**Product brief: covered floor track for a heavy robot arm**

**Who and why**
- Machine shops and robot integrators want one heavy arm to tend several machines in an aisle. They order the track, a seventh axis, from our catalogue.
- Volume: 100 a year.

**What it carries**
- A six-axis arm of 1,090 kg, with 165 kg at the tool and 2,655 mm of reach.
- Rated carriage load: 2,500 kg, arm included.
- Tipping moment at the arm's base in an emergency stop: 25 kN·m, in any direction.
- Arm base: 610 mm square. Eight M20 bolts at (±192, ±267) and (±267, ±192) mm from its centre. Two 20 mm dowels in opposite corners, at 262 mm both ways.

**Targets**
- Usable travel: at least 4.2 m.
- A 4 m move in 6 s or less at rated load.
- Return to a taught position within 0.2 mm.
- Travel drive on 220 V, 3 kW, run by the arm's controller.
- Arm's mounting face no higher than 650 mm above the floor.
- Floor space without the arm's swing: 7.5 × 1.75 m.
- Mass with the arm: 3.5 t at most.

**Site**
- Two shifts among machining centres, with chips and coolant mist from above.
- A 100 kg person may step on the bed.
- Concrete floor, up to 10 mm out of level.
- Leads of 32 and 14 mm and a 12 mm air tube must follow the arm.
- No lubrication by hand; upkeep monthly at most.

**Safety**
- Emergency stop to EN 60204-1, category 1.
- A power failure at full speed must not let the carriage hit anything hard.

**Making and cost**
- We are a steel fabrication and machining shop.
- Our furnace takes 2.5 m and our portal mill 7 m. There is no budget for dies or moulds.
- Factory cost aim: €26,000 without the arm.

# The design

## What the carriage has to survive

The rated load is 2,500 kg. I allow 500 kg for the carriage, so 3,000 kg moves. The emergency stop adds 25 kN·m.

- **Moment across the track:** with rails 650 mm apart, one side carries 3,000 × 9.81 / 2 + 25,000 / 0.65 = 53 kN.
- **Moment along the track:** with end blocks 570 mm apart, one block carries 4.9 + 25 / (2 × 0.57) = 27 kN, and about 30 kN when the moment acts diagonally.
- **Runaway:** at 0.89 m/s the moving mass holds ½ × 3,000 × 0.89² = 1.19 kJ.

## Choosing the layout

| Question | Chosen | Alternative | Why it loses |
|---|---|---|---|
| Drive | Rack and pinion | Ball screw | A 50 mm screw over 5.1 m whirls near 470 rpm; 0.8 m/s at 40 mm lead needs 1,200 |
| | | Toothed belt | Holding 0.2 mm under 3.2 kN takes about 100 mm² of steel cord over two 2.5 m runs |
| Chip protection | Fixed cover, bridged by the deck | Telescopic covers | Two sets of sliding steel boxes strain the cost aim |
| | | Bellows | Cannot be stepped on |
| Bed | Welded box tube | The same, filled with concrete | 0.019 m² × 2,400 kg/m³ × 2 beams × 6.1 m adds 560 kg to a track already near its 3.5 t limit |
| Cables | Trough beside the bed | Chain between the rails | A 300 mm radius loop stands about 660 mm high; the cover's top is at 485 |

## A deck that bridges its own cover

The cover is 800 mm wide. On each side a carrier plate lies on three blocks and reaches out under the cover's edge. Risers climb past that edge with 5 mm to spare and hold the deck. The arm's pads end 565 mm above the floor.

The deck is 30 mm S355. In the emergency stop about 41 kN acts at a riser line, 240 mm from the nearer arm pads: 9.9 kN·m on a section of 900 × 30² / 6 = 135 cm³, or 73 MPa.

The cover is 4 mm tread plate on supports at most about 460 mm apart. The supports are 500 mm wide, because the carriers pass 10 mm outside them.

## A bed that fits the furnace and the mill

Travel of 5,140 mm, a 900 mm deck and two 100 mm buffers make 6,240 mm. The furnace takes 2.5 m, so the bed has three sections of 2,080 mm. They are relieved, faced, bolted and dowelled; then the rail and rack seats are milled along the joined bed in one set-up.

Each beam is a 200 × 120 × 8 tube on feet 1,100 mm apart. Taking 53 kN at one point, 53 × 1.1 / 4 = 14.6 kN·m on 244 cm³ gives 60 MPa.

The cross members are 120 × 80 × 6 tubes. A foot's screws stand 105 mm outside the rail, so 53 kN over one foot bends its cross member by 5.6 kN·m: on 68 cm³, 82 MPa. The end plates have a window between the beams, clear of the buffers and their load.

Every foot has one M20 screw that pushes and two M16 that pull, over a floor plate with four anchors. The 15 mm gap under the sole takes up the floor's error.

## Motor, reducer and rack

The rack lies outside the right beam with its teeth outward, so the upright drive stands clear of the cover.

- **Speed:** 2,000 rpm / 15 × 400 mm per pinion turn = 0.89 m/s.
- **Force:** 14.3 N·m × 15 × 0.95 / 0.0637 m = 3.2 kN rated; 43 N·m gives 9.6 kN at peak.
- **Need:** with about 0.3 kN of friction, rated force accelerates 3,000 kg at 1.0 m/s². A 4 m move takes 4.5 + 0.9 = 5.4 s.
- **Reducer:** the pinion sees 613 N·m at peak; the reducer is rated 450 N·m, and 800 at peak.
- **Guides:** size 45 blocks rated 95 kN, against 30 kN.

The reducer stands on a slotted plate, and a jack screw sets the mesh. The plate slides 12 mm out of mesh once its screws are removed, and the whole drive lifts through the deck's window.

## Three ways to stop

Overtravel switches trip 200 mm before the buffers. The brake alone gives 35 × 15 / 0.0637 = 8.2 kN, or 2.75 m/s². That is 144 mm, plus 44 mm for an assumed 50 ms delay. Behind the switches, two polyurethane buffers at each end absorb 1.56 kJ together.

## What the main pieces are made of

At 100 a year no tool pays, so shapes come from saw cuts, flat cutting, folds and milled seats.

| Pieces | Material | Process | What it asks of the shape |
|---|---|---|---|
| Beams, cross members | S235 tube | Sawn, welded | Bevels where a seam is flush; vents for the furnace |
| Beam flanges, gussets, soles, floor and end plates | S355 | Laser-cut, drilled | Flat outlines; flanges faced after welding |
| Rail pads, rack bars | S235 flat | Welded, then milled | A shoulder for each rail and rack |
| Deck, carriers | S355 | Plasma-cut, milled | Flat outlines, with thickness to spare for milled seats |
| Risers | S355 | Sawn, welded, milled | Plain blocks |
| Covers, guards, skirt, brackets | S235 | Laser-cut, folded | Constant thickness |
| Trough floors | Galvanised DX51D | Laser-cut, folded | Two upturned sides |
| Pinion | 42CrMo4 | Turned, hobbed, hardened, ground | Separate end disc in C45 |
| Drive plate | S235 | Cut, ground on both faces | Parallel faces |
| Cable clamps | Acetal | Milled | Split through the cable holes |

Bought whole: rails and blocks, racks, reducer, motor with brake and encoder, buffers, oil pump, switches, energy chain and inlet box.

## Leads and oil

A closed chain lies in the trough. Its 300 mm radius is 9.4 diameters of the 32 mm lead. Split clamps grip every lead at both ends. Coded connectors enter a sealed box in the trough, and motor, encoder and pump have plugs that fit only their own sockets.

A two-litre pump feeds the six blocks and a felt pinion that oils the rack.

## Building and servicing it

1. Anchor the floor plates, set and level the sections, and bolt the splices.
2. Fit rails, racks, flag and overtravel cams.
3. Slide on the blocks; add the carriers with their risers, stops and switches.
4. Fit end plates, supports and covers.
5. Dowel the deck on the right only, so that the left side can settle on its rail before its screws are tightened.
6. Lower the drive through the window, set the mesh and fit the motor.
7. Add pump, trough, chain and cables, then the arm.

## Check against the brief

- **Load, 2,500 kg:** met by calculation in deck (73 MPa on S355), beams (60 MPa on S235) and blocks (30 of 95 kN); not shown for the splices.
- **Emergency-stop moment:** direct loads are met. To be worked out, then tested: the risers stand 105 mm outside the rails, so the blocks also take a roll moment, 41 × 0.105 = 4.3 kN·m a side, and the anchors a pull.
- **Travel:** met, 4.7 m between the overtravel trips.
- **4 m move:** met by calculation, 5.4 s.
- **Return within 0.2 mm:** not shown. The mesh is drawn with 0.2 mm of backlash, which uses up the limit before the reducer's play is added. The jack screw must set it closer; then to be tested.
- **220 V, 3 kW:** met, 14.3 N·m × 209 rad/s, run by the arm's controller.
- **Mounting height:** met, 565 mm.
- **Floor space:** met, about 6.62 × 1.56 m with the chain's loop at the rear end.
- **Mass:** met by calculation, about 3.44 t. The bed weighs 1,745 kg, the carriage with its drive 500, trough, chain and inlet box 85, leads and oil about 20, and the arm 1,090. Closed end plates would add 36 kg and cross members 160 mm high another 30, which would bring the whole to 3.5 t, with nothing in hand.
- **Arm's base:** met; its eight bolts go through the pads into the deck, and two pads hold the dowels.
- **A person's step:** met over the supports' width, about 140 of 235 MPa on a 300 mm strip. The outer 150 mm, which overhangs the supports, and the edges at the end plates, which rest on two small ledges each, are to be calculated and tested.
- **Chips, mist and two shifts:** rails and rack are covered from above; the trough is open and needs a way to clear chips. The bed's sides stay open below the cover's lip, where the carriers pass, and the ends at the end plates' windows, so the block wipers matter. To be tested.
- **Floor error:** met, 15 mm of adjustment downward.
- **Leads and air:** all have lanes in the chain. On the carriage the 32 mm lead turns on about 100 mm, 3 diameters; fixed leads usually need 4, so the turns must widen. The chain's upper run reaches 2.7 m unsupported at the front end; to be checked on its maker's load chart and tested.
- **Upkeep:** the pump replaces lubrication by hand; whether two litres last a month must be reckoned from the outlets' doses, and tested.
- **Emergency stop and power failure:** 188 mm calculated against 200, on an assumed delay and without the rotor's inertia; to be recalculated with the motor's data, the cams lengthened if it fails, and tested. At the ends the buffers' 1.56 kJ exceed the carriage's 1.19. If the motor still pushed at its peak over the buffers' 70 mm, it would add 0.67 kJ and overload them, so the overtravel switches take its power off and drop its brake at once; only the stop button lets it brake under power first, as category 1 asks.
- **Cost:** not costed. The fixed folded cover, tube bed and catalogue drive parts serve it.

Two more points stay open. The splices lie near mid-span, so their bolts carry bending, about 14 kN·m: size bolts and flanges for it before release. The arm's own elbow sleeve bends tightly, on 100 mm, at the ends of that joint's range: the arm's maker must allow it, or the range be cut.

design.py (build123d, millimetres) builds the pieces and their assembly, and ends with product, the parts list, where each made piece names the folder of its shop programs. Its other words: bodies: what moves as one, the first standing still; joins: how the copies of a body hold; joints: a tree, each at 0 in the pose drawn; stops: copies that meet at the end of a range; loops: pins that close a linkage; couples: gears, screws, belts and cables; cables: drawn only; order: each copy with the way it comes from, and how far; show: about six seconds of the product at work; stands: false if it is held, hung or bolted down; mounted: what a wall, door or bench holds; carries: the load of its use; yearly: how many are made in a year; spec: the ratings, loads, sizes and flows of such a product; drives: what moves each axis; tools: tool points with their payload; unit: two parts of one bought reducer or screw. Part 1 of 4:

FILE: design.py
"""Covered floor track (seventh axis) with a rack-and-pinion carriage, carrying a bought six-axis arm."""
import math

from build123d import *


# Bed: three welded sections. y = 0 is the inner face of the front end plate.
SECTION, SECTIONS = 2080, 3
LENGTH = SECTION * SECTIONS
GAUGE = 325  # centre line to each beam and rail
BEAM_W, BEAM_H, BEAM_WALL, BEAM_R, BEAM_Z = 120, 200, 8, 16, 100
BEAM_TOP, BEAM_OUT, BEAM_IN = BEAM_Z + BEAM_H, GAUGE + BEAM_W / 2, GAUGE - BEAM_W / 2
FLANGE_T, FLANGE_IN, EAR_OUT, EAR_Z = 23, 215, 455, (120, 245)  # faced after welding, and left bare
SPLICE_GAP, SPLICE_PIN, RACK_PIN = 1, (12, 40), (8, 50)  # pads and bars stop short, so that only the flanges bear; dowels in reamed holes
BEAM_L = SECTION - 2 * FLANGE_T
END_SCREW_Z, SPLICE_X, SPLICE_Z, SPLICE_DOWEL = (145, 260), (237, 428), (145, 228), (237, 186)
CROSS_W, CROSS_H, CROSS_WALL, CROSS_R, CROSS_TOP = 80, 120, 6, 12, 280
END_W, END_Z, END_TOP, END_T, END_R = 930, 55, 530, 20, 20
END_WINDOW, END_WINDOW_Z = (380, 300), 250  # between the beams, to save mass; it stays clear of the buffers' load
EDGE_BREAK, CHAMFER, DECK_CHAMFER = 0.3, 0.5, 1  # cut edges that a hand meets: brushed, milled, and milled on a plasma cut; small pieces are tumbled
TUBE_BEVEL, PLATE_BEVEL = 6, 8  # at 45 degrees, where a seam is flush and has no land for a fillet; the weld fills them

# Feet
FOOT_FIRST, FOOT_PITCH, FEET = 370, 1100, 6
FOOT_Y = [FOOT_FIRST + k * FOOT_PITCH for k in range(FEET)]
FOOT_X, FOOT_OUT, FOOT_BOLT_PITCH = 430, 472, 50
SOLE_IN, SOLE_L, SOLE_T, SOLE_Z = 300, 190, 20, 35
GUSSET_T, GUSSET_TOP, GUSSET_TOE, GUSSET_HOLE, GUSSET_HOLE_Z = 12, 150, 62, 22, 82
FLOOR_IN, FLOOR_OUT, FLOOR_L, FLOOR_T, FLOOR_R = 230, 550, 300, 20, 20
ANCHOR_X, ANCHOR_PITCH = (265, 515), 240  # the inner pair lies under the bed

# Profile rails and long flanged blocks of size 45 (ISO 12090-1)
PAD_W, PAD_T, SEAT_DEPTH = 70, 25, 5  # each rail is clamped against a shoulder on its right while its screws are tightened
RAIL_Z = BEAM_TOP + PAD_T - SEAT_DEPTH
RAIL_W, RAIL_H, RAIL_WAIST, RAIL_PITCH, RAIL_HOLES, RAIL_END, RAIL_SINK = 45, 38, 33, 105, 29, 22.5, 17
RAIL_L = (RAIL_HOLES - 0.5) * RAIL_PITCH + RAIL_END
RAIL_SCREW_Y = [LENGTH / 2 + (k + 0.5) * RAIL_PITCH for k in range(-RAIL_HOLES, RAIL_HOLES)]
BLOCK_W, BLOCK_L, BLOCK_STEEL, BLOCK_H, BLOCK_GAP, BLOCK_FLANGE, BLOCK_BODY, BLOCK_HOLES = 120, 171, 129, 60, 9.5, 22, 86, (100, 80)
BLOCK_Y = (-285, 0, 285)  # their wipers stay on the rails with the buffers fully squeezed

# Helical rack and pinion, module 4
MODULE, HELIX, PRESSURE, BACKLASH = 4, 19.5283, 20, 0.2
CROSS_MODULE = MODULE / math.cos(math.radians(HELIX))
TOOTH_PITCH, SLANT = math.pi * CROSS_MODULE, math.tan(math.radians(HELIX))
CROSS_PRESSURE = math.atan(math.tan(math.radians(PRESSURE)) / math.cos(math.radians(HELIX)))
RACK_L, RACKS, RACK_H, RACK_PITCH_LINE, RACK_HOLE_PITCH, RACK_HOLE_X, RACK_SINK, RACK_PIN_Y = 1000, 6, 39, 35, 125, 12, 9, 375
RACK_GAP = 0.4  # the racks are sold this much short; each joint is set with a toothed gauge, and only then drilled and pinned
RACK_X, RACK_Z, RACK_Y = 441, 262, (LENGTH - RACKS * RACK_L) / 2
RACK_MIDDLES = [RACK_Y + (k + 0.5) * RACK_L for k in range(RACKS)]
RACK_SCREW_Y = [RACK_Y + (k + 0.5) * RACK_HOLE_PITCH for k in range(RACKS * RACK_L // RACK_HOLE_PITCH)]
RACK_PINS_Y = [y + way * RACK_PIN_Y for y in RACK_MIDDLES for way in (-1, 1)]
PINION_TEETH, PINION_W, PINION_L, PINION_HUB, PINION_RECESS, PINION_RECESS_DEPTH, PINION_Z = 30, 40, 89, 70, 62, 5, 263
PINION_R, PINION_ROOT = PINION_TEETH * CROSS_MODULE / 2, 2
SHAFT_D, SHAFT_L, KEY_W, KEY_H, KEY_L, KEY_SEAT, KEYWAY_TO = 40, 82, 12, 8, 70, 15, 23.3  # key and keyways to DIN 6885
# The pinion slides on by hand, so that no force passes the reducer's bearings. The key bears the peak of 613 N m at 150 MPa, the end disc clamps
# the hub against the shaft's collar, and anaerobic retaining compound fills the play of bore and key, so that they have no backlash
SHAFT_K6, BORE_F7 = SHAFT_D + 0.01, SHAFT_D + 0.04
DISC_D, DISC_T = 56, 10
FELT_TEETH, FELT_Y, FELT_AXLE, POST_D, POST_L, POST_THREAD = 18, 20, 12, 30, 60, 22
FELT_X = RACK_X + RACK_PITCH_LINE + FELT_TEETH * CROSS_MODULE / 2

# Rack bar, guard and home flag
BAR_W, BAR_T, BAR_Z, BAR_START = 80, 20, 246, 90
PAD_SPANS = [(k * SECTION + SPLICE_GAP, (k + 1) * SECTION - SPLICE_GAP) for k in range(SECTIONS)]
BAR_SPANS = [(max(start, BAR_START), min(end, LENGTH - BAR_START)) for start, end in PAD_SPANS]
GUARD_T, GUARD_FOOT, GUARD_WEB, GUARD_OUT, GUARD_TOP, GUARD_SCREW_X = 2, 410, 436, 480, 309, 421
GUARD_L = (LENGTH - 2 * BAR_START) // SECTIONS
GUARD_Y, GUARD_HOLES = [BAR_START + (k + 0.5) * GUARD_L for k in range(SECTIONS)], (-900, -300, 300, 900)
FLAG_T, FLAG_TOP, FLAG_OUT, FLAG_L, FLAG_LEG, FLAG_R, FLAG_SCREW_Z, FLAG_SCREW_PITCH = 6, 235, 595, 110, 220, 15, 254, 180
FLAG_Y = 290

# Cover: the raised lentils of the tread plate come from the rolling mill and are left off
COVER_W, COVER_TOP, COVER_T, COVER_LIP, COVER_GAP = 800, 485, 4, 22, 1
COVER_FRONT, COVER_LONG, COVER_SCREW_X, COVER_SCREW_END = 1650, 2295, 230, 32
COVER_SPANS = [(0, COVER_FRONT), (COVER_FRONT, COVER_FRONT + COVER_LONG), (LENGTH - COVER_LONG, LENGTH)]
SUPPORT_Y = sorted([(a + b) / 2 for a, b in COVER_SPANS] + [a for a, _ in COVER_SPANS[1:]])
MID_SPAN_Y = [2250, 3280, 4400, 5520]  # further cross members and supports: the cover spans 460 at most
BRACKET_T, CLEAT_T = 6, 4  # the brackets are tapped M6
SUPPORT_W, SUPPORT_OFFSET, SUPPORT_WEB, SUPPORT_SCREW_X, SUPPORT_WINDOW = 500, 85, 28, 180, (360, 110)
SUPPORT_SLOT = 7  # each support is set along the bed to the cover's holes
LEDGE_W, LEDGE_REACH, LEDGE_SCREW_Z, LEDGE_SCREW_PITCH = 40, 50, 441, 10
BUFFER_X, BUFFER_Z, BUFFER_D, BUFFER_L, BUFFER_STROKE = 360, 395, 100, 100, 70

# Carriage: its y sizes run from the middle of the deck
CARRIAGE_Y, DECK_L, DECK_LEFT, DECK_RIGHT, DECK_T, DECK_TOP = 4080, 900, -455, 690, 30, 550
DECK_Z = DECK_TOP - DECK_T
TRAVEL = (BUFFER_L + DECK_L / 2 - CARRIAGE_Y, LENGTH - BUFFER_L - DECK_L / 2 - CARRIAGE_Y)
CARRIER_IN, CARRIER_OUT, CARRIER_T, CARRIER_SEAT, CARRIER_SEAT_X = 260, 455, 35, 5, GAUGE + BLOCK_W / 2  # the blocks lie against the shoulder of their seat
CARRIER_Z = RAIL_Z + BLOCK_H - CARRIER_SEAT
CARRIER_TOP = CARRIER_Z + CARRIER_T
LOBE_OUT, LOBE_Y, LOBE_OPENING, OUT_OF_MESH, LOBE_SEAT = 660, (-15, 290), 140, 12, 1  # its top is milled parallel to the blocks' seat
LOBE_TOP = CARRIER_TOP - LOBE_SEAT
RISER_X, RISER_W, RISER_L, RISER_Y, RISER_HOLES, RISER_SEAT = 430, 50, 110, (-360, 0, 360), (22, 50), 1
RISER_H = DECK_Z + RISER_SEAT - CARRIER_TOP
STOP_X, STOP_Z, STOP_T, STOP_NOTCH, STOP_SCREW_X, STOP_THREAD = (280, 450), (338, 452), 20, 3, (298, 430), 22
CARRIER_L = DECK_L - 2 * STOP_T
RIB_X, RIB_W, RIB_T = 295, 90, 15
ARM_X, ARM_PAD, ARM_PAD_T, ARM_PAD_AT, ARM_BOLTS, ARM_PIN = -40, 150, 15, 230, (192, 267), 262
ARM_Z = DECK_TOP + ARM_PAD_T
SKIRT_T, SKIRT_Z, SKIRT_IN, SKIRT_SCREW_Y, SKIRT_SINK = 6, 310, 425, (-260, 100, 260), 13.44
SKIRT_SCREW_Z = (CARRIER_Z + CARRIER_T / 2, DECK_Z + DECK_T / 2)

# Drive: a 3 kW servo motor on a 15:1 planetary reducer
RATIO, MOTOR_NM, MOTOR_PEAK_NM, MOTOR_RPM, EFFICIENCY = 15, 14.3, 43, 2000, 0.95
DRIVE_X, DRIVE_Y, WINDOW = RACK_X + RACK_PITCH_LINE + PINION_R, 160, (180, 244)  # the whole drive lifts out through the deck's window
PLATE_W, PLATE_L, PLATE_T, PLATE_SCREWS, PLATE_SLOT = 160, 236, 19.5, (110, 200), 6  # ground on both faces
PLATE_TOP = LOBE_TOP + PLATE_T
REDUCER_FLANGE, REDUCER_PILOT, REDUCER_PCD, REDUCER_NOSE, REDUCER_ADAPTER = 142, 130, 165, 74, 60
MOTOR_Z = 620  # the turret and its fork pockets swing past the red cap with 25 or more to spare
MOTOR_W, MOTOR_L, MOTOR_PILOT, MOTOR_PCD, MOTOR_SHAFT, MOTOR_SHAFT_L, MOTOR_FLANGE = 174, 200, 114.3, 200, 35, 79, 18  # 180 frame flange
MOTOR_SOCKET_Z, ENCODER_SOCKET_Z, ENCODER_H = 110, 33, 58
POWER_PLUG, ENCODER_PLUG, PUMP_PLUG = (40, 1.5, 48, 80), (23, 1, 28, 55), (12, 1, 20, 50)  # thread, pitch, nut and length: none fits another's socket
JACK_X, JACK_W, JACK_L, JACK_H, JACK_SCREW_PITCH = 646, 25, 70, 25, 44

SHROUD_IN, SHROUD_Y, SHROUD_Z, SHROUD_SCREW_Y, SHROUD_TAB = 485, (-40, 240), 245, (40, 120), 20  # guard of the pinions

# Switches
HANGER_X, HANGER_Z, HANGER_IN, HANGER_SCREWS, HANGER_SCREW_Y = 600, 318, 545, (620, 670), 412
SWITCH_X, SWITCH_Y, SWITCH_L, SWITCH_GAP, SWITCH_HOLE, HANGER_RELIEF = 570, -420, 100, 4, 18.5, 14  # home: it meets the flag 15 before the overtravel trips
# Overtravel: a switch in each end of the right carrier meets a cam 200 before the buffers, and stays over it to the end of their stroke.
# They take the motor's power off, and from full speed with the rated load its brake alone stops the carriage in 190
LIMIT_X, LIMIT_Y, OVERRUN, CAM_SPARE = 276, 405, 200, 20
CAM_L, CAM_W, CAM_Z, CAM_SCREW_Z, CAM_SCREW_PITCH, CAM_SLOT, CAM_THREAD = OVERRUN + BUFFER_STROKE + CAM_SPARE, 30, (307, 326), 313, 210, 30, 16
CAM_FIRST = BUFFER_L + DECK_L / 2 - LIMIT_Y + OVERRUN - CAM_L / 2
CAM_Y = (CAM_FIRST, LENGTH - CAM_FIRST)
LEAD_X, LEAD_GAPS = 300, (-280, -75)  # their leads are clipped to the carrier, and leave it between the risers
CLIP_D, CLIP_W, CLIP_T, CLIP_BEND, CLIP_HOLE, CLIP_SCREW, CLIP_END, CLIP_SHUT, CLIP_THREAD = 5, 10, 1.2, 1, 4.4, 10.5, 15.5, 2.6, 14
CLIPS = [(335, LEAD_GAPS[0], 90), (LEAD_X, 290, 0), (LEAD_X, 0, 0)]  # place and turn
SWITCH_BOX, SWITCH_BOX_SCREWS, SWITCH_HOLES = (540, -130), 110, [(640, -200), (640, -50)]
GROMMET_HOLE, GROMMET_BORE = 25, 21  # an M12 plug of 15 passes beside a lead of 5

# Earth screws, each with a toothed washer on bare metal: two in the inlet box, one in the trough, one on the deck, and one on the bed for the building's conductor
DECK_EARTH, BED_EARTH_Y, EARTH_SPOT, TOOTHED_WASHER = (668, -130), LENGTH - 130, (16, 0.3), (6.4, 11, 1)
RING_TERMINAL_HOLE = 6.4  # hole in the ring
RING_TERMINAL_B = 12  # ring's outer diameter
RING_TERMINAL_T = 1  # ring thickness
RING_TERMINAL_F = 13  # from the stud's axis to the sleeve
RING_TERMINAL_H = 13.5  # sleeve length
RING_TERMINAL_BARREL = 5.6  # barrel's outer diameter; its bore is BARREL - 2 T
RING_TERMINAL_BARRELL = 6.2  # barrel length
RING_TERMINAL_SLEEVE = 6.7  # sleeve diameter before crimping

# Oil
PUMP_X, PUMP_BACK, PUMP_W, PUMP_D, PUMP_Z, TANK_H, PUMP_HEAD_H, PUMP_SCREW_PITCH, PUMP_SCREW_Z = 590, -305, 170, 130, 558, 150, 120, 180, 760
STAND_W, STAND_TOP, STAND_SCREW_Y, STAND_SCREW_PITCH = 200, 790, -272, 120
MANIFOLDS, MANIFOLD_L, MANIFOLD_W, MANIFOLD_H, MANIFOLD_SCREWS, OUTLET_PITCH = [(300, -400), (-380, -280)], 100, 20, 20, 84, 16
OIL_HOLES_Y = (-250, -220, -190, -160)

# Trough and closed energy chain
TROUGH_X, TROUGH_W, TROUGH_H, TROUGH_T, TROUGH_LIP, TROUGH_START, TROUGH_L = 825, 210, 120, 2, 14, 200, 2100
TROUGH_Y = [TROUGH_START + (k + 0.5) * TROUGH_L for k in range(3)]
CLEAT_AT, CLEAT_L, CLEAT_H, CLEAT_FOOT, CLEAT_ANCHOR, TROUGH_SCREW_Z = 340, 100, 85, 75, 48, 60
STRAP_L, STRAP_H, STRAP_PITCH = 240, 40, 200
TROUGH_SCREW_Y, CLEAT_SCREW_Y = ((STRAP_PITCH - TROUGH_L) / 2, (TROUGH_L - STRAP_PITCH) / 2), (CLEAT_AT - 30, CLEAT_AT + 30)
# The chain's own stops hold each link to 18 degrees, a radius of 300
LINK_P, LINK_W, LINK_H, LINK_WALL, LINK_LID, LINK_PIN, LINK_PLAY, LINK_BEND, LINK_SAG = 94, 180, 64, 6, 4, 16, 0.5, 36, 0.2
LOWER_LINKS, LOOP_JOINTS, UPPER_LINKS = 28, 10, 10  # the loop and the upper run lie behind the carriage
LINKS, LOOP_STEP = LOWER_LINKS + LOOP_JOINTS - 1 + UPPER_LINKS, 180 / LOOP_JOINTS
SHELF_TOP, SHELF_X, SHELF_Y, SHELF_W, SHELF_FOOT, SHELF_TIP, SHELF_SCREWS = 612, (560, 915), 365, 96, 34, 26, (580, 665)
TOW_Y, CHAIN_END_L, CHAIN_END_SCREWS = 460, 125, [(x, y) for x in (-69, 69) for y in (-110, -75)]
LINER_Z = SHELF_TOP - LINK_P / math.tan(math.radians(LOOP_STEP / 2)) - 0.1
LINER_TOP = 75
LANES = {"air": (12, -56), "arm signal": (14, -40), "arm power": (32, -14), "motor": (14, 12), "encoder": (9, 27), "switches": (8, 38), "pump": (8, 49), "earth": (6, 59)}  # diameter, place across the chain
GRIP_W, GRIP_T, GRIP_SQUEEZE = 152, 20, 0.4  # the halves shut on each other and squeeze the jackets
GRIP_H, GRIP_SCREWS = LINK_H / 2 - LINK_LID, CHAIN_END_SCREWS[1::2]
CHAIN_Y, CHAIN_Z = CARRIAGE_Y + TOW_Y - (LOWER_LINKS - UPPER_LINKS) * LINK_P, LINER_Z + 0.1 + LINK_H / 2

# Inlet box: it lies in the trough in the place of the chain's first four links, and every cable is stripped inside it; y = 0 is its front wall
CASE_Y, CASE_W, CASE_L, CASE_H, CASE_WALL, CASE_LID, CASE_R, CASE_POST = 2341, 180, 280, 66, 4, 4, 6, 14
CASE_LUG, CASE_SCREWS = (20, 26), [(x, y) for x in (-80, 80) for y in (-17, CASE_L + 17)]
CASE_EARTHS, CASE_BOSS, TROUGH_EARTH = [(59, 185), (76, 205)], 12, (84, CASE_L + 88)
LANE_Z, ENTRY, ENTRY_CUTOUT, ENTRY_SCREWS, BOND_HOLE = LINK_H / 2, (156, 48, 12), (130, 36), (142, 32), (6, 59, 12)
SIZE_16B, SIZE_24B = (113, 86, 103), (140, 112, 130)  # heavy-duty connectors to EN 175301-801: lengths of flange, cut-out and screw pattern
INLET_W, INLET_CUTOUT_W, INLET_SCREWS_W, INLET_FLANGE, INLET_INSERT = 45, 35, 32, 4, 26
INLET_X, ARM_INLET_X, ARM_INLET_Y, UNION = 20, (-58, 0, 58), 110, (22, 24, 16)

# The arm that the track carries is bought whole; its castings are solid and its gears stay undrawn
J2_AHEAD, J2_UP, UPPER_ARM, J4_UP, FOREARM, J6_AHEAD, ARM_LEAN, ARM_BASE = 312, 670, 1075, 225, 1280, 215, 60, 610
J3_BACK = UPPER_ARM * math.sin(math.radians(ARM_LEAN)) - J2_AHEAD
J3_UP = J2_UP + UPPER_ARM * math.cos(math.radians(ARM_LEAN))
ARM_PLATE_T, ARM_RING_Z, TURRET_Z, TURRET_TOP, ARM_PANEL_Y, ARM_SOCKETS, ARM_SOCKET_Z = 38, 212, 288, 335, 440, (130, 50), 105
BALANCER_X, BALANCER_Y, BALANCER_Z, BALANCER_R = 130, 165, 605, 150
ROD_D, ROD_L, ROD_EYE, ROD_EYE_W, LUG = 40, 520, 36, 44, (198, -27)  # the rod's pin lies behind the upper arm's hub
ARM_AIR_X, ARM_AIR_Z, ARM_AIR_L = (-120, -170), 172, 24
TOOL_PCD, TOOL_SPIGOT, TOOL_BORE, TOOL_DEPTH = 125, 160, 80, 16
POCKET_X, POCKET_Y, POCKET_Z, POCKET = -350, (-200, 200), 384, (200, 190, 96)
FOREARM_FLANGE, BELL_END, J4_RING_L, ELBOW_BACK = -239, -995, 25, 120
# Sections of the upper arm: along it, inner and outer side, front and back
UPPER_ARM_ROWS = [(40, 60, 235, -180, 180), (200, 66, 300, -160, 140), (340, 85, 322, -140, 112), (550, 122, 338, -130, 104),
                  (780, 195, 342, -138, 102), (940, 224, 340, -150, 128), (1075, 226, 338, -158, 158)]

# Fasteners, by thread: head diameter and key; width across flats, bolt head and nut height; washer bore, diameter and thickness
CAP_HEAD = {4: (7, 3), 6: (10, 5), 8: (13, 6), 10: (16, 8), 12: (18, 10), 16: (24, 14), 20: (30, 17)}
HEXAGON = {10: (16, 6.4, 8.4), 16: (24, 10, 14.8), 20: (30, 12.5, 18)}
WASHER = {6: (6.4, 12, 1.6), 12: (13, 24, 2.5), 16: (17, 30, 3), 20: (21, 37, 3)}
CLEAR = {4: 4.5, 6: 6.6, 8: 9, 10: 11, 12: 13.5, 16: 17.5, 20: 22}
BUTTON_HEAD = {6: (10.5, 3.3, 4), 8: (14, 4.4, 5)}  # diameter, height, key
CLINCH_HOLE = 8.75
COUNTERBORE = {6: (11, 7), 10: (17.5, 11), 12: (20, 13)}

SIDES = (-1, 1)
ON_FLOOR = (Align.CENTER, Align.CENTER, Align.MIN)
HANGING = (Align.CENTER, Align.CENTER, Align.MAX)


def grid(across, along, x=0, y=0):
    """The four corners of a hole pattern."""
    return [(x + i * across / 2, y + j * along / 2) for i in SIDES for j in SIDES]


def square_pcd(d, x=0, y=0):
    return grid(d / math.sqrt(2), d / math.sqrt(2), x, y)


def bores(plane, points, d, depth):
    """Holes from a plane into the piece that is being built."""
    for point in points:
        with Locations(plane.location * Pos(*point)):
            Cylinder(d / 2, depth, align=HANGING, mode=Mode.SUBTRACT)


def slab(xs, ys, zs):
    """A block between limits."""
    return Solid.make_box(xs[1] - xs[0], ys[1] - ys[0], zs[1] - zs[0], Plane((xs[0], ys[0], zs[0])))


def weld_bevels(plane, w, size, length):
    """Bevels both edges of a face, w wide, of the piece that is being built; the face lies at the plane's y = 0, with the metal above it."""
    for side in SIDES:
        corner = Wire.make_polygon([(side * w / 2, 0), (side * (w / 2 - size), 0), (side * w / 2, size)])
        add(plane.offset(-length / 2) * Solid.extrude(Face(corner), (0, 0, length)), mode=Mode.SUBTRACT)


def folded(plane, line, t, length):
    """Sheet of thickness t, folded along its middle line with an inner radius of t."""
    with BuildPart() as sheet:
        with BuildSketch(plane) as section:
            with BuildLine():
                FilletPolyline(*line, radius=1.5 * t)
            trace(line_width=t)
        extrude(section.sketch, amount=length / 2, both=True)
    return sheet.part


def cut_edges(sheet, t):
    """The outline of a folded sheet on both its faces, before it has holes."""
    bend_lines = sheet.faces().filter_by(GeomType.CYLINDER).edges().filter_by(GeomType.LINE)
    return [e for e in sheet.edges() if e not in bend_lines and not math.isclose(e.length, t)]


def top(z):
    return Plane.XY.offset(z)


def under(z):
    """A face that looks down; its y runs the other way."""
    return Plane((0, 0, z), x_dir=(1, 0, 0), z_dir=(0, 0, -1))


# ---------------------------------------------------------------- bed
def box_tube(w, h, wall, r, length):
    with BuildPart() as tube:
        with BuildSketch(Plane.YZ) as section:
            RectangleRounded(w, h, r)
            RectangleRounded(w - 2 * wall, h - 2 * wall, r - wall, mode=Mode.SUBTRACT)
        extrude(section.sketch, amount=length / 2, both=True)
    return tube.part


def make_beam():
    """Its top and bottom walls lie flush with the flanges, and are bevelled for their welds."""
    with BuildPart() as beam:
        add(box_tube(BEAM_W, BEAM_H, BEAM_WALL, BEAM_R, BEAM_L))
        for side in SIDES:
            weld_bevels(Plane((0, 0, side * BEAM_H / 2), x_dir=(1, 0, 0), z_dir=(0, side, 0)), BEAM_L, TUBE_BEVEL, BEAM_W)
    return beam.part


CROSS_HOLES = [(side * SUPPORT_SCREW_X, 0) for side in SIDES]


def make_cross_member():
    with BuildPart() as member:
        add(box_tube(CROSS_W, CROSS_H, CROSS_WALL, CROSS_R, 2 * BEAM_IN))
        bores(top(CROSS_H / 2), CROSS_HOLES, 6, CROSS_WALL)  # M6 for a cover support; they vent the tube too
    return member.part


FLANGE_TAPPED = [(0, z - BEAM_Z) for z in END_SCREW_Z]
FLANGE_BOLTS = [(x - GAUGE, z - BEAM_Z) for x in SPLICE_X for z in SPLICE_Z]
FLANGE_DOWEL = [(SPLICE_DOWEL[0] - GAUGE, SPLICE_DOWEL[1] - BEAM_Z)]
FLANGE_VENTS = grid(80, 140, 0, BEAM_H / 2)  # they vent the beam in the furnace


def make_beam_flange():
    """Closes a beam. It takes the end plate, or the next section, with which its dowel hole is reamed in line."""
    inner, outer, ear = FLANGE_IN - GAUGE, BEAM_W / 2, EAR_OUT - GAUGE
    low, high = (z - BEAM_Z for z in EAR_Z)
    with BuildPart() as flange:
        with BuildSketch() as outline:
            Polygon((inner, 0), (outer, 0), (outer, low), (ear, low), (ear, high), (outer, high), (outer, BEAM_H), (inner, BEAM_H), align=None)
            fillet(outline.vertices().sort_by_distance((outer, high))[1:], 8)  # the rack bar lies in the sharp corner
        extrude(amount=FLANGE_T)
        bores(top(FLANGE_T), FLANGE_TAPPED, 20, FLANGE_T)
        bores(top(FLANGE_T), FLANGE_BOLTS, CLEAR[16], FLANGE_T)
        bores(top(FLANGE_T), FLANGE_VENTS, CLEAR[6], FLANGE_T)
        bores(top(FLANGE_T), FLANGE_DOWEL, SPLICE_PIN[0], FLANGE_T)
    return flange.part


PAD_L, PAD_SEAT = SECTION - 2 * SPLICE_GAP, PAD_T - SEAT_DEPTH
CAM_SCREW_Y = [y + side * CAM_SCREW_PITCH / 2 for y in CAM_Y for side in SIDES]


def pad_holes(section, ys):
    """A rail pad lies along its own x; its y points to the left."""
    start, end = PAD_SPANS[section]
    return [(y - (start + end) / 2, 0) for y in ys if start < y < end]


def rail_pad(section):
    """Welded on the beam; the rail's seat and shoulder are milled afterwards. At the bed's ends its open side is tapped for an overtravel cam."""
    with BuildPart() as pad:
        Box(PAD_L, PAD_W, PAD_T, align=ON_FLOOR)
        add(slab((-PAD_L / 2, PAD_L / 2), (-RAIL_W / 2, PAD_W / 2), (PAD_SEAT, PAD_T)), mode=Mode.SUBTRACT)
        bores(top(PAD_T), pad_holes(section, RAIL_SCREW_Y), 12, PAD_T)
        bores(Plane.ZX.offset(PAD_W / 2), [(CAM_SCREW_Z - BEAM_TOP, x) for x, _ in pad_holes(section, CAM_SCREW_Y)], 6, CAM_THREAD)
    return pad.part


def make_end_rail_pad():
    return rail_pad(0)


def make_middle_rail_pad():
    return rail_pad(1)


def make_rear_rail_pad():
    return rail_pad(2)


def bar_holes(section, ys, x):
    """The rack bar lies along its own x; its y points in toward the beam."""
    start, end = BAR_SPANS[section]
    return [(y - (start + end) / 2, BEAM_OUT + BAR_W / 2 - x) for y in ys if start < y < end]


GUARD_SCREW_Y = [y + hole for y in GUARD_Y for hole in GUARD_HOLES]
FLAG_SCREW_Y = [FLAG_Y + side * FLAG_SCREW_PITCH / 2 for side in SIDES]
BAR_SEAT_W, BAR_SEAT_Z, FLAG_THREAD = BEAM_OUT + BAR_W - RACK_X, RACK_Z - BAR_Z, 16


def rack_bar(section):
    """Welded along the right beam; the rack lies in its step, against the shoulder."""
    length = BAR_SPANS[section][1] - BAR_SPANS[section][0]
    with BuildPart() as bar:
        Box(length, BAR_W, BAR_T, align=ON_FLOOR)
        chamfer(bar.faces().filter_by(Axis.X).edges(), EDGE_BREAK)
        add(slab((-length / 2, length / 2), (-BAR_W / 2, BAR_SEAT_W - BAR_W / 2), (BAR_SEAT_Z, BAR_T)), mode=Mode.SUBTRACT)
        bores(top(BAR_T), bar_holes(section, RACK_SCREW_Y + RACK_PINS_Y, RACK_X + RACK_HOLE_X), 8, BAR_T)
        bores(top(BAR_T), bar_holes(section, GUARD_SCREW_Y, GUARD_SCREW_X), 6, BAR_T)
        bores(Plane.XZ.offset(BAR_W / 2), [(x, FLAG_SCREW_Z - BAR_Z) for x, _ in bar_holes(section, FLAG_SCREW_Y + [BED_EARTH_Y], 0)], 6, FLAG_THREAD)
    return bar.part


def make_front_rack_bar():
    return rack_bar(0)


def make_middle_rack_bar():
    return rack_bar(1)


def make_rear_rack_bar():
    return rack_bar(2)


def make_gusset():
    """Its origin lies under the line of the foot's screws."""
    inner, outer, beam = SOLE_IN - FOOT_X, FOOT_OUT - FOOT_X, BEAM_OUT - FOOT_X
    seat, peak = BEAM_Z - SOLE_Z, GUSSET_TOP - SOLE_Z
    with BuildPart() as gusset:
        with BuildSketch() as outline:
            Polygon((inner, 0), (outer, 0), (outer, GUSSET_TOE - SOLE_Z), (beam + GUSSET_T, peak), (beam, peak), (beam, seat), (inner, seat), align=None)
            fillet(outline.vertices().sort_by_distance((beam, seat))[0], BEAM_R - 1)
        extrude(amount=GUSSET_T)
        bores(top(GUSSET_T), [(-5, GUSSET_HOLE_Z - SOLE_Z)], GUSSET_HOLE, GUSSET_T)  # lashing hole
    return gusset.part


PULL_HOLES = [(0, side * FOOT_BOLT_PITCH) for side in SIDES]
ANCHOR_HOLES = [(x - FOOT_X, side * ANCHOR_PITCH / 2) for x in ANCHOR_X for side in SIDES]


def make_sole():
    with BuildPart() as sole:
        add(slab((SOLE_IN - FOOT_X, FOOT_OUT - FOOT_X), (-SOLE_L / 2, SOLE_L / 2), (0, SOLE_T)))
        chamfer(sole.edges().filter_by(Axis.X).group_by(Axis.Z)[0], PLATE_BEVEL)  # it is welded to the gussets from both sides
        bores(top(SOLE_T), [(0, 0)], 20, SOLE_T)  # M20 levelling screw
        bores(top(SOLE_T), PULL_HOLES, 20, SOLE_T)  # room round the M16 screws to line the bed up
    return sole.part


def make_floor_plate():
    with BuildPart() as plate:
        with BuildSketch():
            with Locations(((FLOOR_IN + FLOOR_OUT) / 2 - FOOT_X, 0)):
                RectangleRounded(FLOOR_OUT - FLOOR_IN, FLOOR_L, FLOOR_R)
        extrude(amount=FLOOR_T)
        chamfer(plate.faces().filter_by(Axis.Z).edges(), EDGE_BREAK)
        bores(top(FLOOR_T), PULL_HOLES, 16, FLOOR_T)
        bores(top(FLOOR_T), ANCHOR_HOLES, 18, FLOOR_T)
    return plate.part


END_BOLTS = [(side * GAUGE, z - END_Z) for side in SIDES for z in END_SCREW_Z]
END_OPEN = [(side * SPLICE_X[1], z - END_Z) for side in SIDES for z in SPLICE_Z]
END_BUFFERS = [(side * BUFFER_X, BUFFER_Z - END_Z) for side in SIDES]
END_SMALL = [(side * COVER_SCREW_X + way * LEDGE_SCREW_PITCH / 2, LEDGE_SCREW_Z - END_Z) for side in SIDES for way in SIDES]


def make_end_plate():
    with BuildPart() as plate:
        with BuildSketch():
            RectangleRounded(END_W, END_TOP - END_Z, END_R, align=(Align.CENTER, Align.MIN))
            with Locations((0, END_WINDOW_Z - END_Z)):
                RectangleRounded(*END_WINDOW, END_R, mode=Mode.SUBTRACT)
        extrude(amount=END_T)
        bores(top(END_T), END_OPEN, CLEAR[16], END_T)
        chamfer(plate.faces().filter_by(Axis.Z).edges(), CHAMFER)
        bores(top(END_T), END_BOLTS, CLEAR[20], END_T)
        bores(top(END_T), END_BUFFERS, CLEAR[16], END_T)
        bores(top(END_T), END_SMALL, 4, END_T)
    return plate.part


# ---------------------------------------------------------------- cover and guards
COVER_LINE = [(side * (COVER_W - COVER_T) / 2, z) for side, z in ((-1, -COVER_LIP), (-1, -COVER_T / 2), (1, -COVER_T / 2), (1, -COVER_LIP))]


def cover_holes(length):
    return [(side * COVER_SCREW_X, way * (length / 2 - COVER_SCREW_END)) for side in SIDES for way in (-1, 0, 1)]


def cover(length):
    with BuildPart() as panel:
        add(folded(Plane.XZ, COVER_LINE, COVER_T, length - COVER_GAP))
        chamfer(cut_edges(panel, COVER_T), EDGE_BREAK)
        bores(top(0), cover_holes(length), 7, COVER_T)
    return panel.part


def make_short_cover():
    return cover(COVER_FRONT)


def make_long_cover():
    return cover(COVER_LONG)


HALF = BRACKET_T / 2
SUPPORT_H = COVER_TOP - COVER_T - CROSS_TOP
SUPPORT_LINE = [(25, HALF), (-SUPPORT_WEB, HALF), (-SUPPORT_WEB, SUPPORT_H - HALF), (-SUPPORT_OFFSET - LEDGE_REACH, SUPPORT_H - HALF)]
SUPPORT_TAPPED = [(side * COVER_SCREW_X, way * COVER_SCREW_END - SUPPORT_OFFSET) for side in SIDES for way in (-1, 0, 1)]


def make_cover_support():
    """Stands on each cross member, between the carriers, so that the cover bears a step"""
    with BuildPart() as support:
        add(folded(Plane.YZ, SUPPORT_LINE, BRACKET_T, SUPPORT_W))
        with BuildSketch(Plane.XZ.offset(SUPPORT_WEB)):
            with Locations((0, SUPPORT_H / 2)):
                RectangleRounded(*SUPPORT_WINDOW, 20)
        extrude(amount=BRACKET_T, both=True, mode=Mode.SUBTRACT)
        with BuildSketch():
            with Locations(CROSS_HOLES):
                SlotCenterToCenter(SUPPORT_SLOT, CLEAR[6], rotation=90)
        extrude(amount=BRACKET_T, mode=Mode.SUBTRACT)
        bores(top(SUPPORT_H), SUPPORT_TAPPED, 6, BRACKET_T)
    return support.part


LEDGE_DROP = COVER_TOP - COVER_T - LEDGE_SCREW_Z
LEDGE_LINE = [(HALF, -15), (HALF, LEDGE_DROP - HALF), (LEDGE_REACH, LEDGE_DROP - HALF)]
LEDGE_TAPPED = [(0, COVER_SCREW_END)]


def make_cover_ledge():
    """Carries the cover's end inside the end plate"""
    with BuildPart() as ledge:
        add(folded(Plane.YZ, LEDGE_LINE, BRACKET_T, LEDGE_W))
        bores(Plane.XZ, [(way * LEDGE_SCREW_PITCH / 2, 0) for way in SIDES], CLEAR[4], BRACKET_T)
        bores(top(LEDGE_DROP), LEDGE_TAPPED, 6, BRACKET_T)
    return ledge.part


GUARD_Z = BAR_Z + BAR_T
GUARD_LINE = [(x - GUARD_SCREW_X, z) for x, z in ((GUARD_FOOT, GUARD_T / 2), (GUARD_WEB, GUARD_T / 2), (GUARD_WEB, GUARD_TOP - GUARD_Z - GUARD_T / 2), (GUARD_OUT, GUARD_TOP - GUARD_Z - GUARD_T / 2))]


def make_rack_guard():
    with BuildPart() as guard:
        add(folded(Plane.XZ, GUARD_LINE, GUARD_T, GUARD_L - COVER_GAP))
        chamfer(cut_edges(guard, GUARD_T), EDGE_BREAK)
        bores(top(GUARD_T), [(0, y) for y in GUARD_HOLES], 7, GUARD_T)
    return guard.part


FLAG_X, FLAG_DROP = BEAM_OUT + BAR_W, FLAG_TOP - FLAG_SCREW_Z
FLAG_HOLES = [(side * FLAG_SCREW_PITCH / 2, 0) for side in SIDES]
FLAG_LINE = [(FLAG_T / 2, 7), (FLAG_T / 2, FLAG_DROP - FLAG_T / 2), (FLAG_OUT - FLAG_X, FLAG_DROP - FLAG_T / 2)]


def make_switch_flag():
    with BuildPart() as flag:
        add(folded(Plane.XZ, FLAG_LINE, FLAG_T, FLAG_L))
        fillet(flag.edges().filter_by(Axis.Z).group_by(Axis.X)[-1], FLAG_R)
        add(slab((0, FLAG_T), (-FLAG_LEG / 2, FLAG_LEG / 2), (-10, FLAG_LINE[0][1])))
        bores(Plane.YZ.offset(FLAG_T), FLAG_HOLES, CLEAR[6], FLAG_T)
    return flag.part


CAM_X, CAM_FOOT, CAM_TOP = GAUGE - PAD_W / 2, CAM_Z[0] - CAM_SCREW_Z, CAM_Z[1] - CAM_SCREW_Z
CAM_LINE = [(-GUARD_T / 2, CAM_FOOT), (-GUARD_T / 2, CAM_TOP - GUARD_T / 2), (-CAM_W, CAM_TOP - GUARD_T / 2)]


def make_overtravel_cam():
    """An angle on the inner side of the right rail's pad, clear of its weld, under the cover; it is set on its slots"""
    with BuildPart() as cam:
        add(folded(Plane.XZ, CAM_LINE, GUARD_T, CAM_L))
        with BuildSketch(Plane.YZ):
            with Locations([(side * CAM_SCREW_PITCH / 2, 0) for side in SIDES]):
                SlotCenterToCenter(CAM_SLOT, CLEAR[6])
        extrude(amount=-GUARD_T, mode=Mode.SUBTRACT)
    return cam.part


# ---------------------------------------------------------------- carriage
BLOCK_SCREWS = [point for y in BLOCK_Y for point in grid(*BLOCK_HOLES, 0, y)]
BLOCK_OIL_Y = [y + (BLOCK_L / 2 + 30) * (1 if y < 0 else -1) for y in BLOCK_Y]
LOBE_TAPPED = {12: grid(*PLATE_SCREWS, DRIVE_X - GAUGE, DRIVE_Y), 8: [(JACK_X - GAUGE, DRIVE_Y + side * JACK_SCREW_PITCH / 2) for side in SIDES]}
CLAMP_Y = (-280, -100, 100, 280)  # holes that hold a carrier on the machine's table
FELT_HOLE, SKIRT_THREAD = [(FELT_X - GAUGE, FELT_Y)], 18
LIMIT_HOLES = [(LIMIT_X - GAUGE, end * LIMIT_Y) for end in SIDES]
CLIP_HOLES = [(x - GAUGE + CLIP_SCREW * math.cos(math.radians(turn)), y + CLIP_SCREW * math.sin(math.radians(turn))) for x, y, turn in CLIPS]
LOBE_SEAT_X, CARRIER_CORNER = CARRIER_OUT + 2 - GAUGE, 5  # the cutter of the seat passes the risers


def stop_holes(side):
    return [(side * (x - GAUGE), BUFFER_Z - CARRIER_Z) for x in STOP_SCREW_X]


def carrier(side):
    """Lies on three blocks and reaches out from under the cover; the right one carries the drive on a lobe"""
    inner, outer, lobe = side * (CARRIER_IN - GAUGE), side * (CARRIER_OUT - GAUGE), LOBE_OUT - GAUGE
    with BuildPart() as plate:
        with BuildSketch() as outline:
            with Locations(((inner + outer) / 2, 0)):
                Rectangle(CARRIER_OUT - CARRIER_IN, CARRIER_L)
            fillet(outline.vertices().group_by(Axis.X)[side > 0], CARRIER_CORNER)
            if side > 0:
                with Locations((outer, LOBE_Y[0])):
                    Rectangle(lobe - outer, LOBE_Y[1] - LOBE_Y[0], align=Align.MIN)
                fillet([v for v in outline.vertices() if LOBE_Y[0] <= round(v.Y) <= LOBE_Y[1]], 15)
                with Locations((DRIVE_X - GAUGE + OUT_OF_MESH / 2, DRIVE_Y)):
                    SlotCenterToCenter(OUT_OF_MESH, LOBE_OPENING, mode=Mode.SUBTRACT)
        extrude(amount=CARRIER_T)
        chamfer(plate.faces().filter_by(Axis.Z).edges(), EDGE_BREAK)
        add(slab(sorted((inner, side * (CARRIER_SEAT_X - GAUGE))), (-CARRIER_L / 2, CARRIER_L / 2), (0, CARRIER_SEAT)), mode=Mode.SUBTRACT)
        bores(top(CARRIER_T), BLOCK_SCREWS, CLEAR[12], CARRIER_T)
        bores(top(CARRIER_T), BLOCK_SCREWS, *COUNTERBORE[12])
        bores(top(CARRIER_T), [(0, y) for y in BLOCK_OIL_Y], 10, CARRIER_T)
        bores(top(CARRIER_T), [(side * (RISER_X - GAUGE), y) for y in CLAMP_Y], CLEAR[6], CARRIER_T)
        for face in (CARRIER_L / 2, STOP_THREAD - CARRIER_L / 2):
            bores(Plane.XZ.offset(face), stop_holes(side), 8, STOP_THREAD)
        if side > 0:
            add(slab((LOBE_SEAT_X, lobe), (-CARRIER_L / 2, CARRIER_L / 2), (CARRIER_T - LOBE_SEAT, CARRIER_T)), mode=Mode.SUBTRACT)
            bores(top(CARRIER_T), LIMIT_HOLES, SWITCH_HOLE, CARRIER_T)
            bores(top(CARRIER_T), CLIP_HOLES, 4, CLIP_THREAD)
            for d, points in LOBE_TAPPED.items():
                bores(top(CARRIER_T), points, d, CARRIER_T)
            bores(top(CARRIER_T), FELT_HOLE, CLEAR[10], CARRIER_T)
            bores(Plane.YZ.offset(lobe), [(y, CARRIER_T / 2) for y in SHROUD_SCREW_Y], 6, SKIRT_THREAD)
        else:
            bores(Plane((outer, 0, 0), x_dir=(0, 1, 0), z_dir=(-1, 0, 0)), [(y, -CARRIER_T / 2) for y in SKIRT_SCREW_Y], 6, SKIRT_THREAD)
    return plate.part


def make_left_carrier():
    return carrier(-1)


def make_right_carrier():
    return carrier(1)


STOP_HOLES = [(x - BUFFER_X, 0) for x in STOP_SCREW_X]


def make_stop_block():
    """Screwed on each end of a carrier, and notched round the rail: it covers the buffer's face. Its origin lies on the buffer's axis"""
    (x0, x1), (z0, z1) = (x - BUFFER_X for x in STOP_X), (z - BUFFER_Z for z in STOP_Z)
    notch_x, notch_z = GAUGE + RAIL_W / 2 + STOP_NOTCH - BUFFER_X, RAIL_Z + RAIL_H + STOP_NOTCH - BUFFER_Z
    with BuildPart() as block:
        with BuildSketch() as outline:
            Polygon((notch_x, z0), (x1, z0), (x1, z1), (x0, z1), (x0, notch_z), (notch_x, notch_z), align=None)
            fillet(outline.vertices(), 5)
        extrude(amount=STOP_T)
        bores(top(STOP_T), STOP_HOLES, CLEAR[8], STOP_T)
    return block.part


RISER_THREAD, RISER_PIN_DEPTH, DECK_PIN_DEPTH = 26, 22, 20  # the dowels are shut in between blind holes


def make_riser():
    """Welded on the carrier, beside the cover's edge; the deck is screwed to it, and on the right dowelled."""
    with BuildPart() as riser:
        Box(RISER_W, RISER_L, RISER_H, align=ON_FLOOR)
        chamfer(riser.edges().filter_by(Axis.Y).group_by(Axis.Z)[0], PLATE_BEVEL)
        bores(top(RISER_H), grid(*RISER_HOLES), 12, RISER_THREAD)
        bores(top(RISER_H), [(0, 0)], 10, RISER_PIN_DEPTH)
    return riser.part


DECK_SCREWS = [point for side in SIDES for y in RISER_Y for point in grid(*RISER_HOLES, side * RISER_X, y)]
DECK_PINS = [(RISER_X, y) for y in (RISER_Y[0], RISER_Y[-1])]  # the right side leads; the left one finds its place on its rail before the deck's screws are tightened
ARM_HOLES = [*grid(2 * ARM_BOLTS[0], 2 * ARM_BOLTS[1]), *grid(2 * ARM_BOLTS[1], 2 * ARM_BOLTS[0])]
ARM_PINS = [(side * ARM_PIN, side * ARM_PIN) for side in SIDES]
DECK_ARM_HOLES = [(ARM_X + x, y) for x, y in ARM_HOLES]
DECK_HANGER_HOLES = [(x, -HANGER_SCREW_Y) for x in HANGER_SCREWS]
STAND_HOLES = [(PUMP_X + side * STAND_SCREW_PITCH / 2, STAND_SCREW_Y) for side in SIDES]
SHELF_HOLES = [(x, SHELF_Y + side * (SHELF_W / 2 + 21)) for x in SHELF_SCREWS for side in SIDES]
MANIFOLD_HOLES = [(x + side * MANIFOLD_SCREWS / 2 * (x > 0), y + side * MANIFOLD_SCREWS / 2 * (x < 0)) for x, y in MANIFOLDS for side in SIDES]
SWITCH_BOX_HOLES = [(SWITCH_BOX[0], SWITCH_BOX[1] + side * SWITCH_BOX_SCREWS / 2) for side in SIDES]
DECK_TAPPED = {20: DECK_ARM_HOLES, 8: STAND_HOLES + SHELF_HOLES, 6: MANIFOLD_HOLES + SWITCH_BOX_HOLES + [DECK_EARTH]}
DECK_OPEN = {10: [(side * RISER_X, y) for side in SIDES for y in OIL_HOLES_Y[side < 0:]], GROMMET_HOLE: SWITCH_HOLES}
DECK_MOUTHS = [(COUNTERBORE[12][0], DECK_SCREWS), (COUNTERBORE[6][0], DECK_HANGER_HOLES), *DECK_OPEN.items()]  # chamfered
DECK_SEAT_W, WINDOW_X, WINDOW_R = RISER_W + 6, DRIVE_X + OUT_OF_MESH / 2, 12

def make_deck():
    with BuildPart() as deck:
        with BuildSketch():
            with Locations(((DECK_LEFT + DECK_RIGHT) / 2, 0)):
                Rectangle(DECK_RIGHT - DECK_LEFT, DECK_L)
            with Locations((WINDOW_X, DRIVE_Y)):
                RectangleRounded(*WINDOW, WINDOW_R, mode=Mode.SUBTRACT)
        extrude(amount=DECK_T)
        chamfer(deck.faces().filter_by(Axis.Z).edges(), DECK_CHAMFER)
        with Locations([(side * RISER_X, 0) for side in SIDES]):  # seats of the risers
            Box(DECK_SEAT_W, DECK_L, RISER_SEAT, align=ON_FLOOR, mode=Mode.SUBTRACT)
        for d, points in ((12, DECK_SCREWS), (6, DECK_HANGER_HOLES)):
            bores(top(DECK_T), points, CLEAR[d], DECK_T)
            bores(top(DECK_T), points, *COUNTERBORE[d])
        for d, points in (*DECK_TAPPED.items(), *DECK_OPEN.items()):
            bores(top(DECK_T), points, d, DECK_T)
        for d, points in DECK_MOUTHS:
            with Locations([(x, y, DECK_T) for x, y in points]):
                Cone(d / 2, d / 2 + CHAMFER, CHAMFER, align=HANGING, mode=Mode.SUBTRACT)
        bores(top(DECK_T), [DECK_EARTH], *EARTH_SPOT)
        bores(under(0), DECK_PINS, 10, DECK_PIN_DEPTH)
        with Locations([(x, y, DECK_PIN_DEPTH) for x, y in DECK_PINS]):  # the drill's point
            Cone(4.9, 0, 3, align=ON_FLOOR, mode=Mode.SUBTRACT)
        bores(Plane((DECK_LEFT, 0, 0), x_dir=(0, 1, 0), z_dir=(-1, 0, 0)), [(y, -DECK_T / 2) for y in SKIRT_SCREW_Y], 6, SKIRT_THREAD)
    return deck.part


def make_deck_rib():
    with BuildPart() as rib:
        Box(RIB_W, DECK_L, RIB_T, align=HANGING)
    return rib.part


PAD_BOLTS = [(a - ARM_PAD_AT, b - ARM_PAD_AT) for a, b in (ARM_BOLTS, ARM_BOLTS[::-1])]
PAD_PIN = [(ARM_PIN - ARM_PAD_AT, ARM_PIN - ARM_PAD_AT)]


def make_arm_pad():
    """Welded on the deck and faced; drilled to the arm's base."""
    with BuildPart() as pad:
        with BuildSketch():
            RectangleRounded(ARM_PAD, ARM_PAD, 10)
        extrude(amount=ARM_PAD_T)
        bores(top(ARM_PAD_T), PAD_BOLTS, CLEAR[20], ARM_PAD_T)
        bores(top(ARM_PAD_T), PAD_PIN, 20, ARM_PAD_T)
    return pad.part


SKIRT_END, SKIRT_H = DECK_L / 2 + 1.5 * SKIRT_T, DECK_TOP - SKIRT_Z
SKIRT_LINE = [(-SKIRT_IN - DECK_LEFT, -SKIRT_END), (-SKIRT_T / 2, -SKIRT_END), (-SKIRT_T / 2, SKIRT_END), (-SKIRT_IN - DECK_LEFT, SKIRT_END)]
SKIRT_HOLES = [(-SKIRT_T, y, z - SKIRT_Z - SKIRT_H / 2) for y in SKIRT_SCREW_Y for z in SKIRT_SCREW_Z]


def make_skirt():
    with BuildPart() as skirt:
        add(folded(Plane.XY, SKIRT_LINE, SKIRT_T, SKIRT_H))
        chamfer(cut_edges(skirt, SKIRT_T), EDGE_BREAK)
        with Locations([Plane(hole, z_dir=(-1, 0, 0)) for hole in SKIRT_HOLES]):
            CounterSinkHole(CLEAR[6] / 2, SKIRT_SINK / 2, SKIRT_T, 90)
    return skirt.part


HANGER_W, HANGER_H = DECK_RIGHT - HANGER_IN, DECK_Z - HANGER_Z
HANGER_MIDDLE = (DECK_RIGHT + HANGER_IN) / 2
HANGER_LINE = [(60, -HALF), (HALF, -HALF), (HALF, HALF - HANGER_H), (60, HALF - HANGER_H)]
HANGER_TAPPED = [(x - HANGER_MIDDLE, DECK_L / 2 - HANGER_SCREW_Y) for x in HANGER_SCREWS]


def make_front_switch_hanger():
    """Hangs under the deck's front right corner and holds the home switch over the flag."""
    with BuildPart() as hanger:
        add(folded(Plane.YZ, HANGER_LINE, BRACKET_T, HANGER_W))
        across = (-HANGER_W / 2, HANGER_X - HANGER_MIDDLE)
        add(slab(across, (0, HANGER_RELIEF), (-HANGER_H, 0)), mode=Mode.SUBTRACT)
        add(slab(across, (0, HANGER_LINE[0][0]), (-BRACKET_T, 0)), mode=Mode.SUBTRACT)
        bores(top(0), HANGER_TAPPED, 6, BRACKET_T)
        bores(top(BRACKET_T - HANGER_H), [(SWITCH_X - HANGER_MIDDLE, SWITCH_Y + DECK_L / 2)], SWITCH_HOLE, BRACKET_T)
    return hanger.part


STAND_LINE = [(55, HALF), (HALF, HALF), (HALF, STAND_TOP - DECK_TOP)]
STAND_TAPPED = [(side * PUMP_SCREW_PITCH / 2, PUMP_SCREW_Z - DECK_TOP) for side in SIDES]


def make_pump_stand():
    with BuildPart() as stand:
        add(folded(Plane.YZ, STAND_LINE, BRACKET_T, STAND_W))
        fillet(stand.edges().filter_by(Axis.Y).group_by(Axis.Z)[-1], 10)
        bores(top(BRACKET_T), [(x - PUMP_X, y - PUMP_BACK) for x, y in STAND_HOLES], CLEAR[8], BRACKET_T)
        bores(Plane.XZ, STAND_TAPPED, 6, BRACKET_T)
    return stand.part


SHELF_H, SHELF_L, SHELF_MIDDLE = SHELF_TOP - DECK_TOP, SHELF_X[1] - SHELF_X[0], sum(SHELF_X) / 2
SHELF_LINE = [(-SHELF_W / 2 - SHELF_FOOT, HALF), (-SHELF_W / 2, HALF), (-SHELF_W / 2, SHELF_H - HALF), (SHELF_W / 2, SHELF_H - HALF), (SHELF_W / 2, HALF), (SHELF_W / 2 + SHELF_FOOT, HALF)]
SHELF_FIXINGS = [(x - SHELF_MIDDLE, y - SHELF_Y) for x, y in SHELF_HOLES]
SHELF_TAPPED = [(TROUGH_X + x - SHELF_MIDDLE, TOW_Y + y - SHELF_Y) for x, y in CHAIN_END_SCREWS]


def make_chain_bracket():
    """A hat section that reaches out over the trough; its webs taper beyond the deck."""
    edge = DECK_RIGHT - SHELF_MIDDLE
    with BuildPart() as bracket:
        add(folded(Plane.YZ, SHELF_LINE, BRACKET_T, SHELF_L))
        with BuildSketch(Plane.XZ):
            Polygon((edge, 0), (SHELF_L / 2, 0), (SHELF_L / 2, SHELF_H - SHELF_TIP), (edge, 3 * BRACKET_T), align=None)
        extrude(amount=SHELF_W, both=True, mode=Mode.SUBTRACT)
        chamfer(cut_edges(bracket, BRACKET_T), EDGE_BREAK)
        bores(top(BRACKET_T), SHELF_FIXINGS, CLEAR[8], BRACKET_T)
        bores(top(SHELF_H), SHELF_TAPPED, 6, BRACKET_T)
    return bracket.part


# ---------------------------------------------------------------- drive
PLATE_CLAMPS = grid(50, 200)  # holes that hold it on the machine's table


def make_drive_plate():
    """Centres the reducer; it slides on its slots to set the mesh."""
    with BuildPart() as plate:
        with BuildSketch():
            RectangleRounded(PLATE_W, PLATE_L, 10)
            Circle(REDUCER_PILOT / 2, mode=Mode.SUBTRACT)
            with Locations(grid(*PLATE_SCREWS)):
                SlotCenterToCenter(PLATE_SLOT, CLEAR[12], mode=Mode.SUBTRACT)
        extrude(amount=PLATE_T)
        chamfer(plate.edges().filter_by(GeomType.CIRCLE).group_by(Axis.Z)[-1].sort_by(SortBy.RADIUS)[-1], 1)
        bores(top(PLATE_T), square_pcd(REDUCER_PCD), CLEAR[10], PLATE_T)
        bores(under(0), square_pcd(REDUCER_PCD), *COUNTERBORE[10])
        bores(top(PLATE_T), PLATE_CLAMPS, CLEAR[6], PLATE_T)
    return plate.part


JACK_HOLES = [(0, side * JACK_SCREW_PITCH / 2) for side in SIDES]


def make_jack_block():
    with BuildPart() as block:
        Box(JACK_W, JACK_L, JACK_H, align=ON_FLOOR)
        bores(top(JACK_H), JACK_HOLES, CLEAR[8], JACK_H)
        bores(Plane.YZ.offset(JACK_W / 2), [(0, JACK_H / 2)], 10, JACK_W)
    return block.part


SHROUD_H, SHROUD_SCREW_Z = LOBE_TOP - SHROUD_Z, CARRIER_Z + CARRIER_T / 2
SHROUD_LINE = [(SHROUD_IN - LOBE_OUT, SHROUD_Y[0]), (GUARD_T / 2, SHROUD_Y[0]), (GUARD_T / 2, SHROUD_Y[1]), (SHROUD_IN - LOBE_OUT, SHROUD_Y[1])]


def make_pinion_guard():
    """Hangs from the edge of the lobe, round both pinions."""
    with BuildPart() as guard:
        add(folded(Plane.XY, SHROUD_LINE, GUARD_T, SHROUD_H))
        add(slab((SHROUD_IN - LOBE_OUT, GUARD_T), (SHROUD_SCREW_Y[1] + SHROUD_TAB, SHROUD_Y[1] + GUARD_T), (SHROUD_H / 2 - CARRIER_T, SHROUD_H / 2)), mode=Mode.SUBTRACT)
        bores(Plane.YZ.offset(GUARD_T), [(y, SHROUD_SCREW_Z - SHROUD_Z - SHROUD_H / 2) for y in SHROUD_SCREW_Y], 7, GUARD_T)
    return guard.part


def helical_gear(teeth, width, backlash):
    """Involute teeth with a left-hand helix; at z = 0 a tooth lies on the x axis."""
    pitch = teeth * CROSS_MODULE / 2
    base, root, tip = pitch * math.cos(CROSS_PRESSURE), pitch - 1.25 * MODULE, pitch + MODULE

    def flank(r, turn, side):
        pressure = math.acos(min(base / r, 1))
        half = (TOOTH_PITCH / 2 - backlash) / (2 * pitch) + math.tan(CROSS_PRESSURE) - CROSS_PRESSURE - math.tan(pressure) + pressure
        return r * math.cos(turn + side * half), r * math.sin(turn + side * half)

    radii = [base + (tip - base) * (k / 5) ** 1.5 for k in range(6)]
    with BuildSketch() as section:
        with BuildLine():
            for k in range(teeth):
                turn, following = 2 * math.pi * k / teeth, 2 * math.pi * (k + 1) / teeth
                for side in SIDES:
                    Line(flank(root, turn, side), flank(base, turn, side))
                    Spline([flank(r, turn, side) for r in radii])
                RadiusArc(flank(tip, turn, -1), flank(tip, turn, 1), -tip)
                RadiusArc(flank(root, turn, 1), flank(root, following, -1), -root)
        make_face()
    return Solid.extrude_linear_with_rotation(section.face(), (0, 0, 0), (0, 0, width), -math.degrees(width * SLANT / pitch))
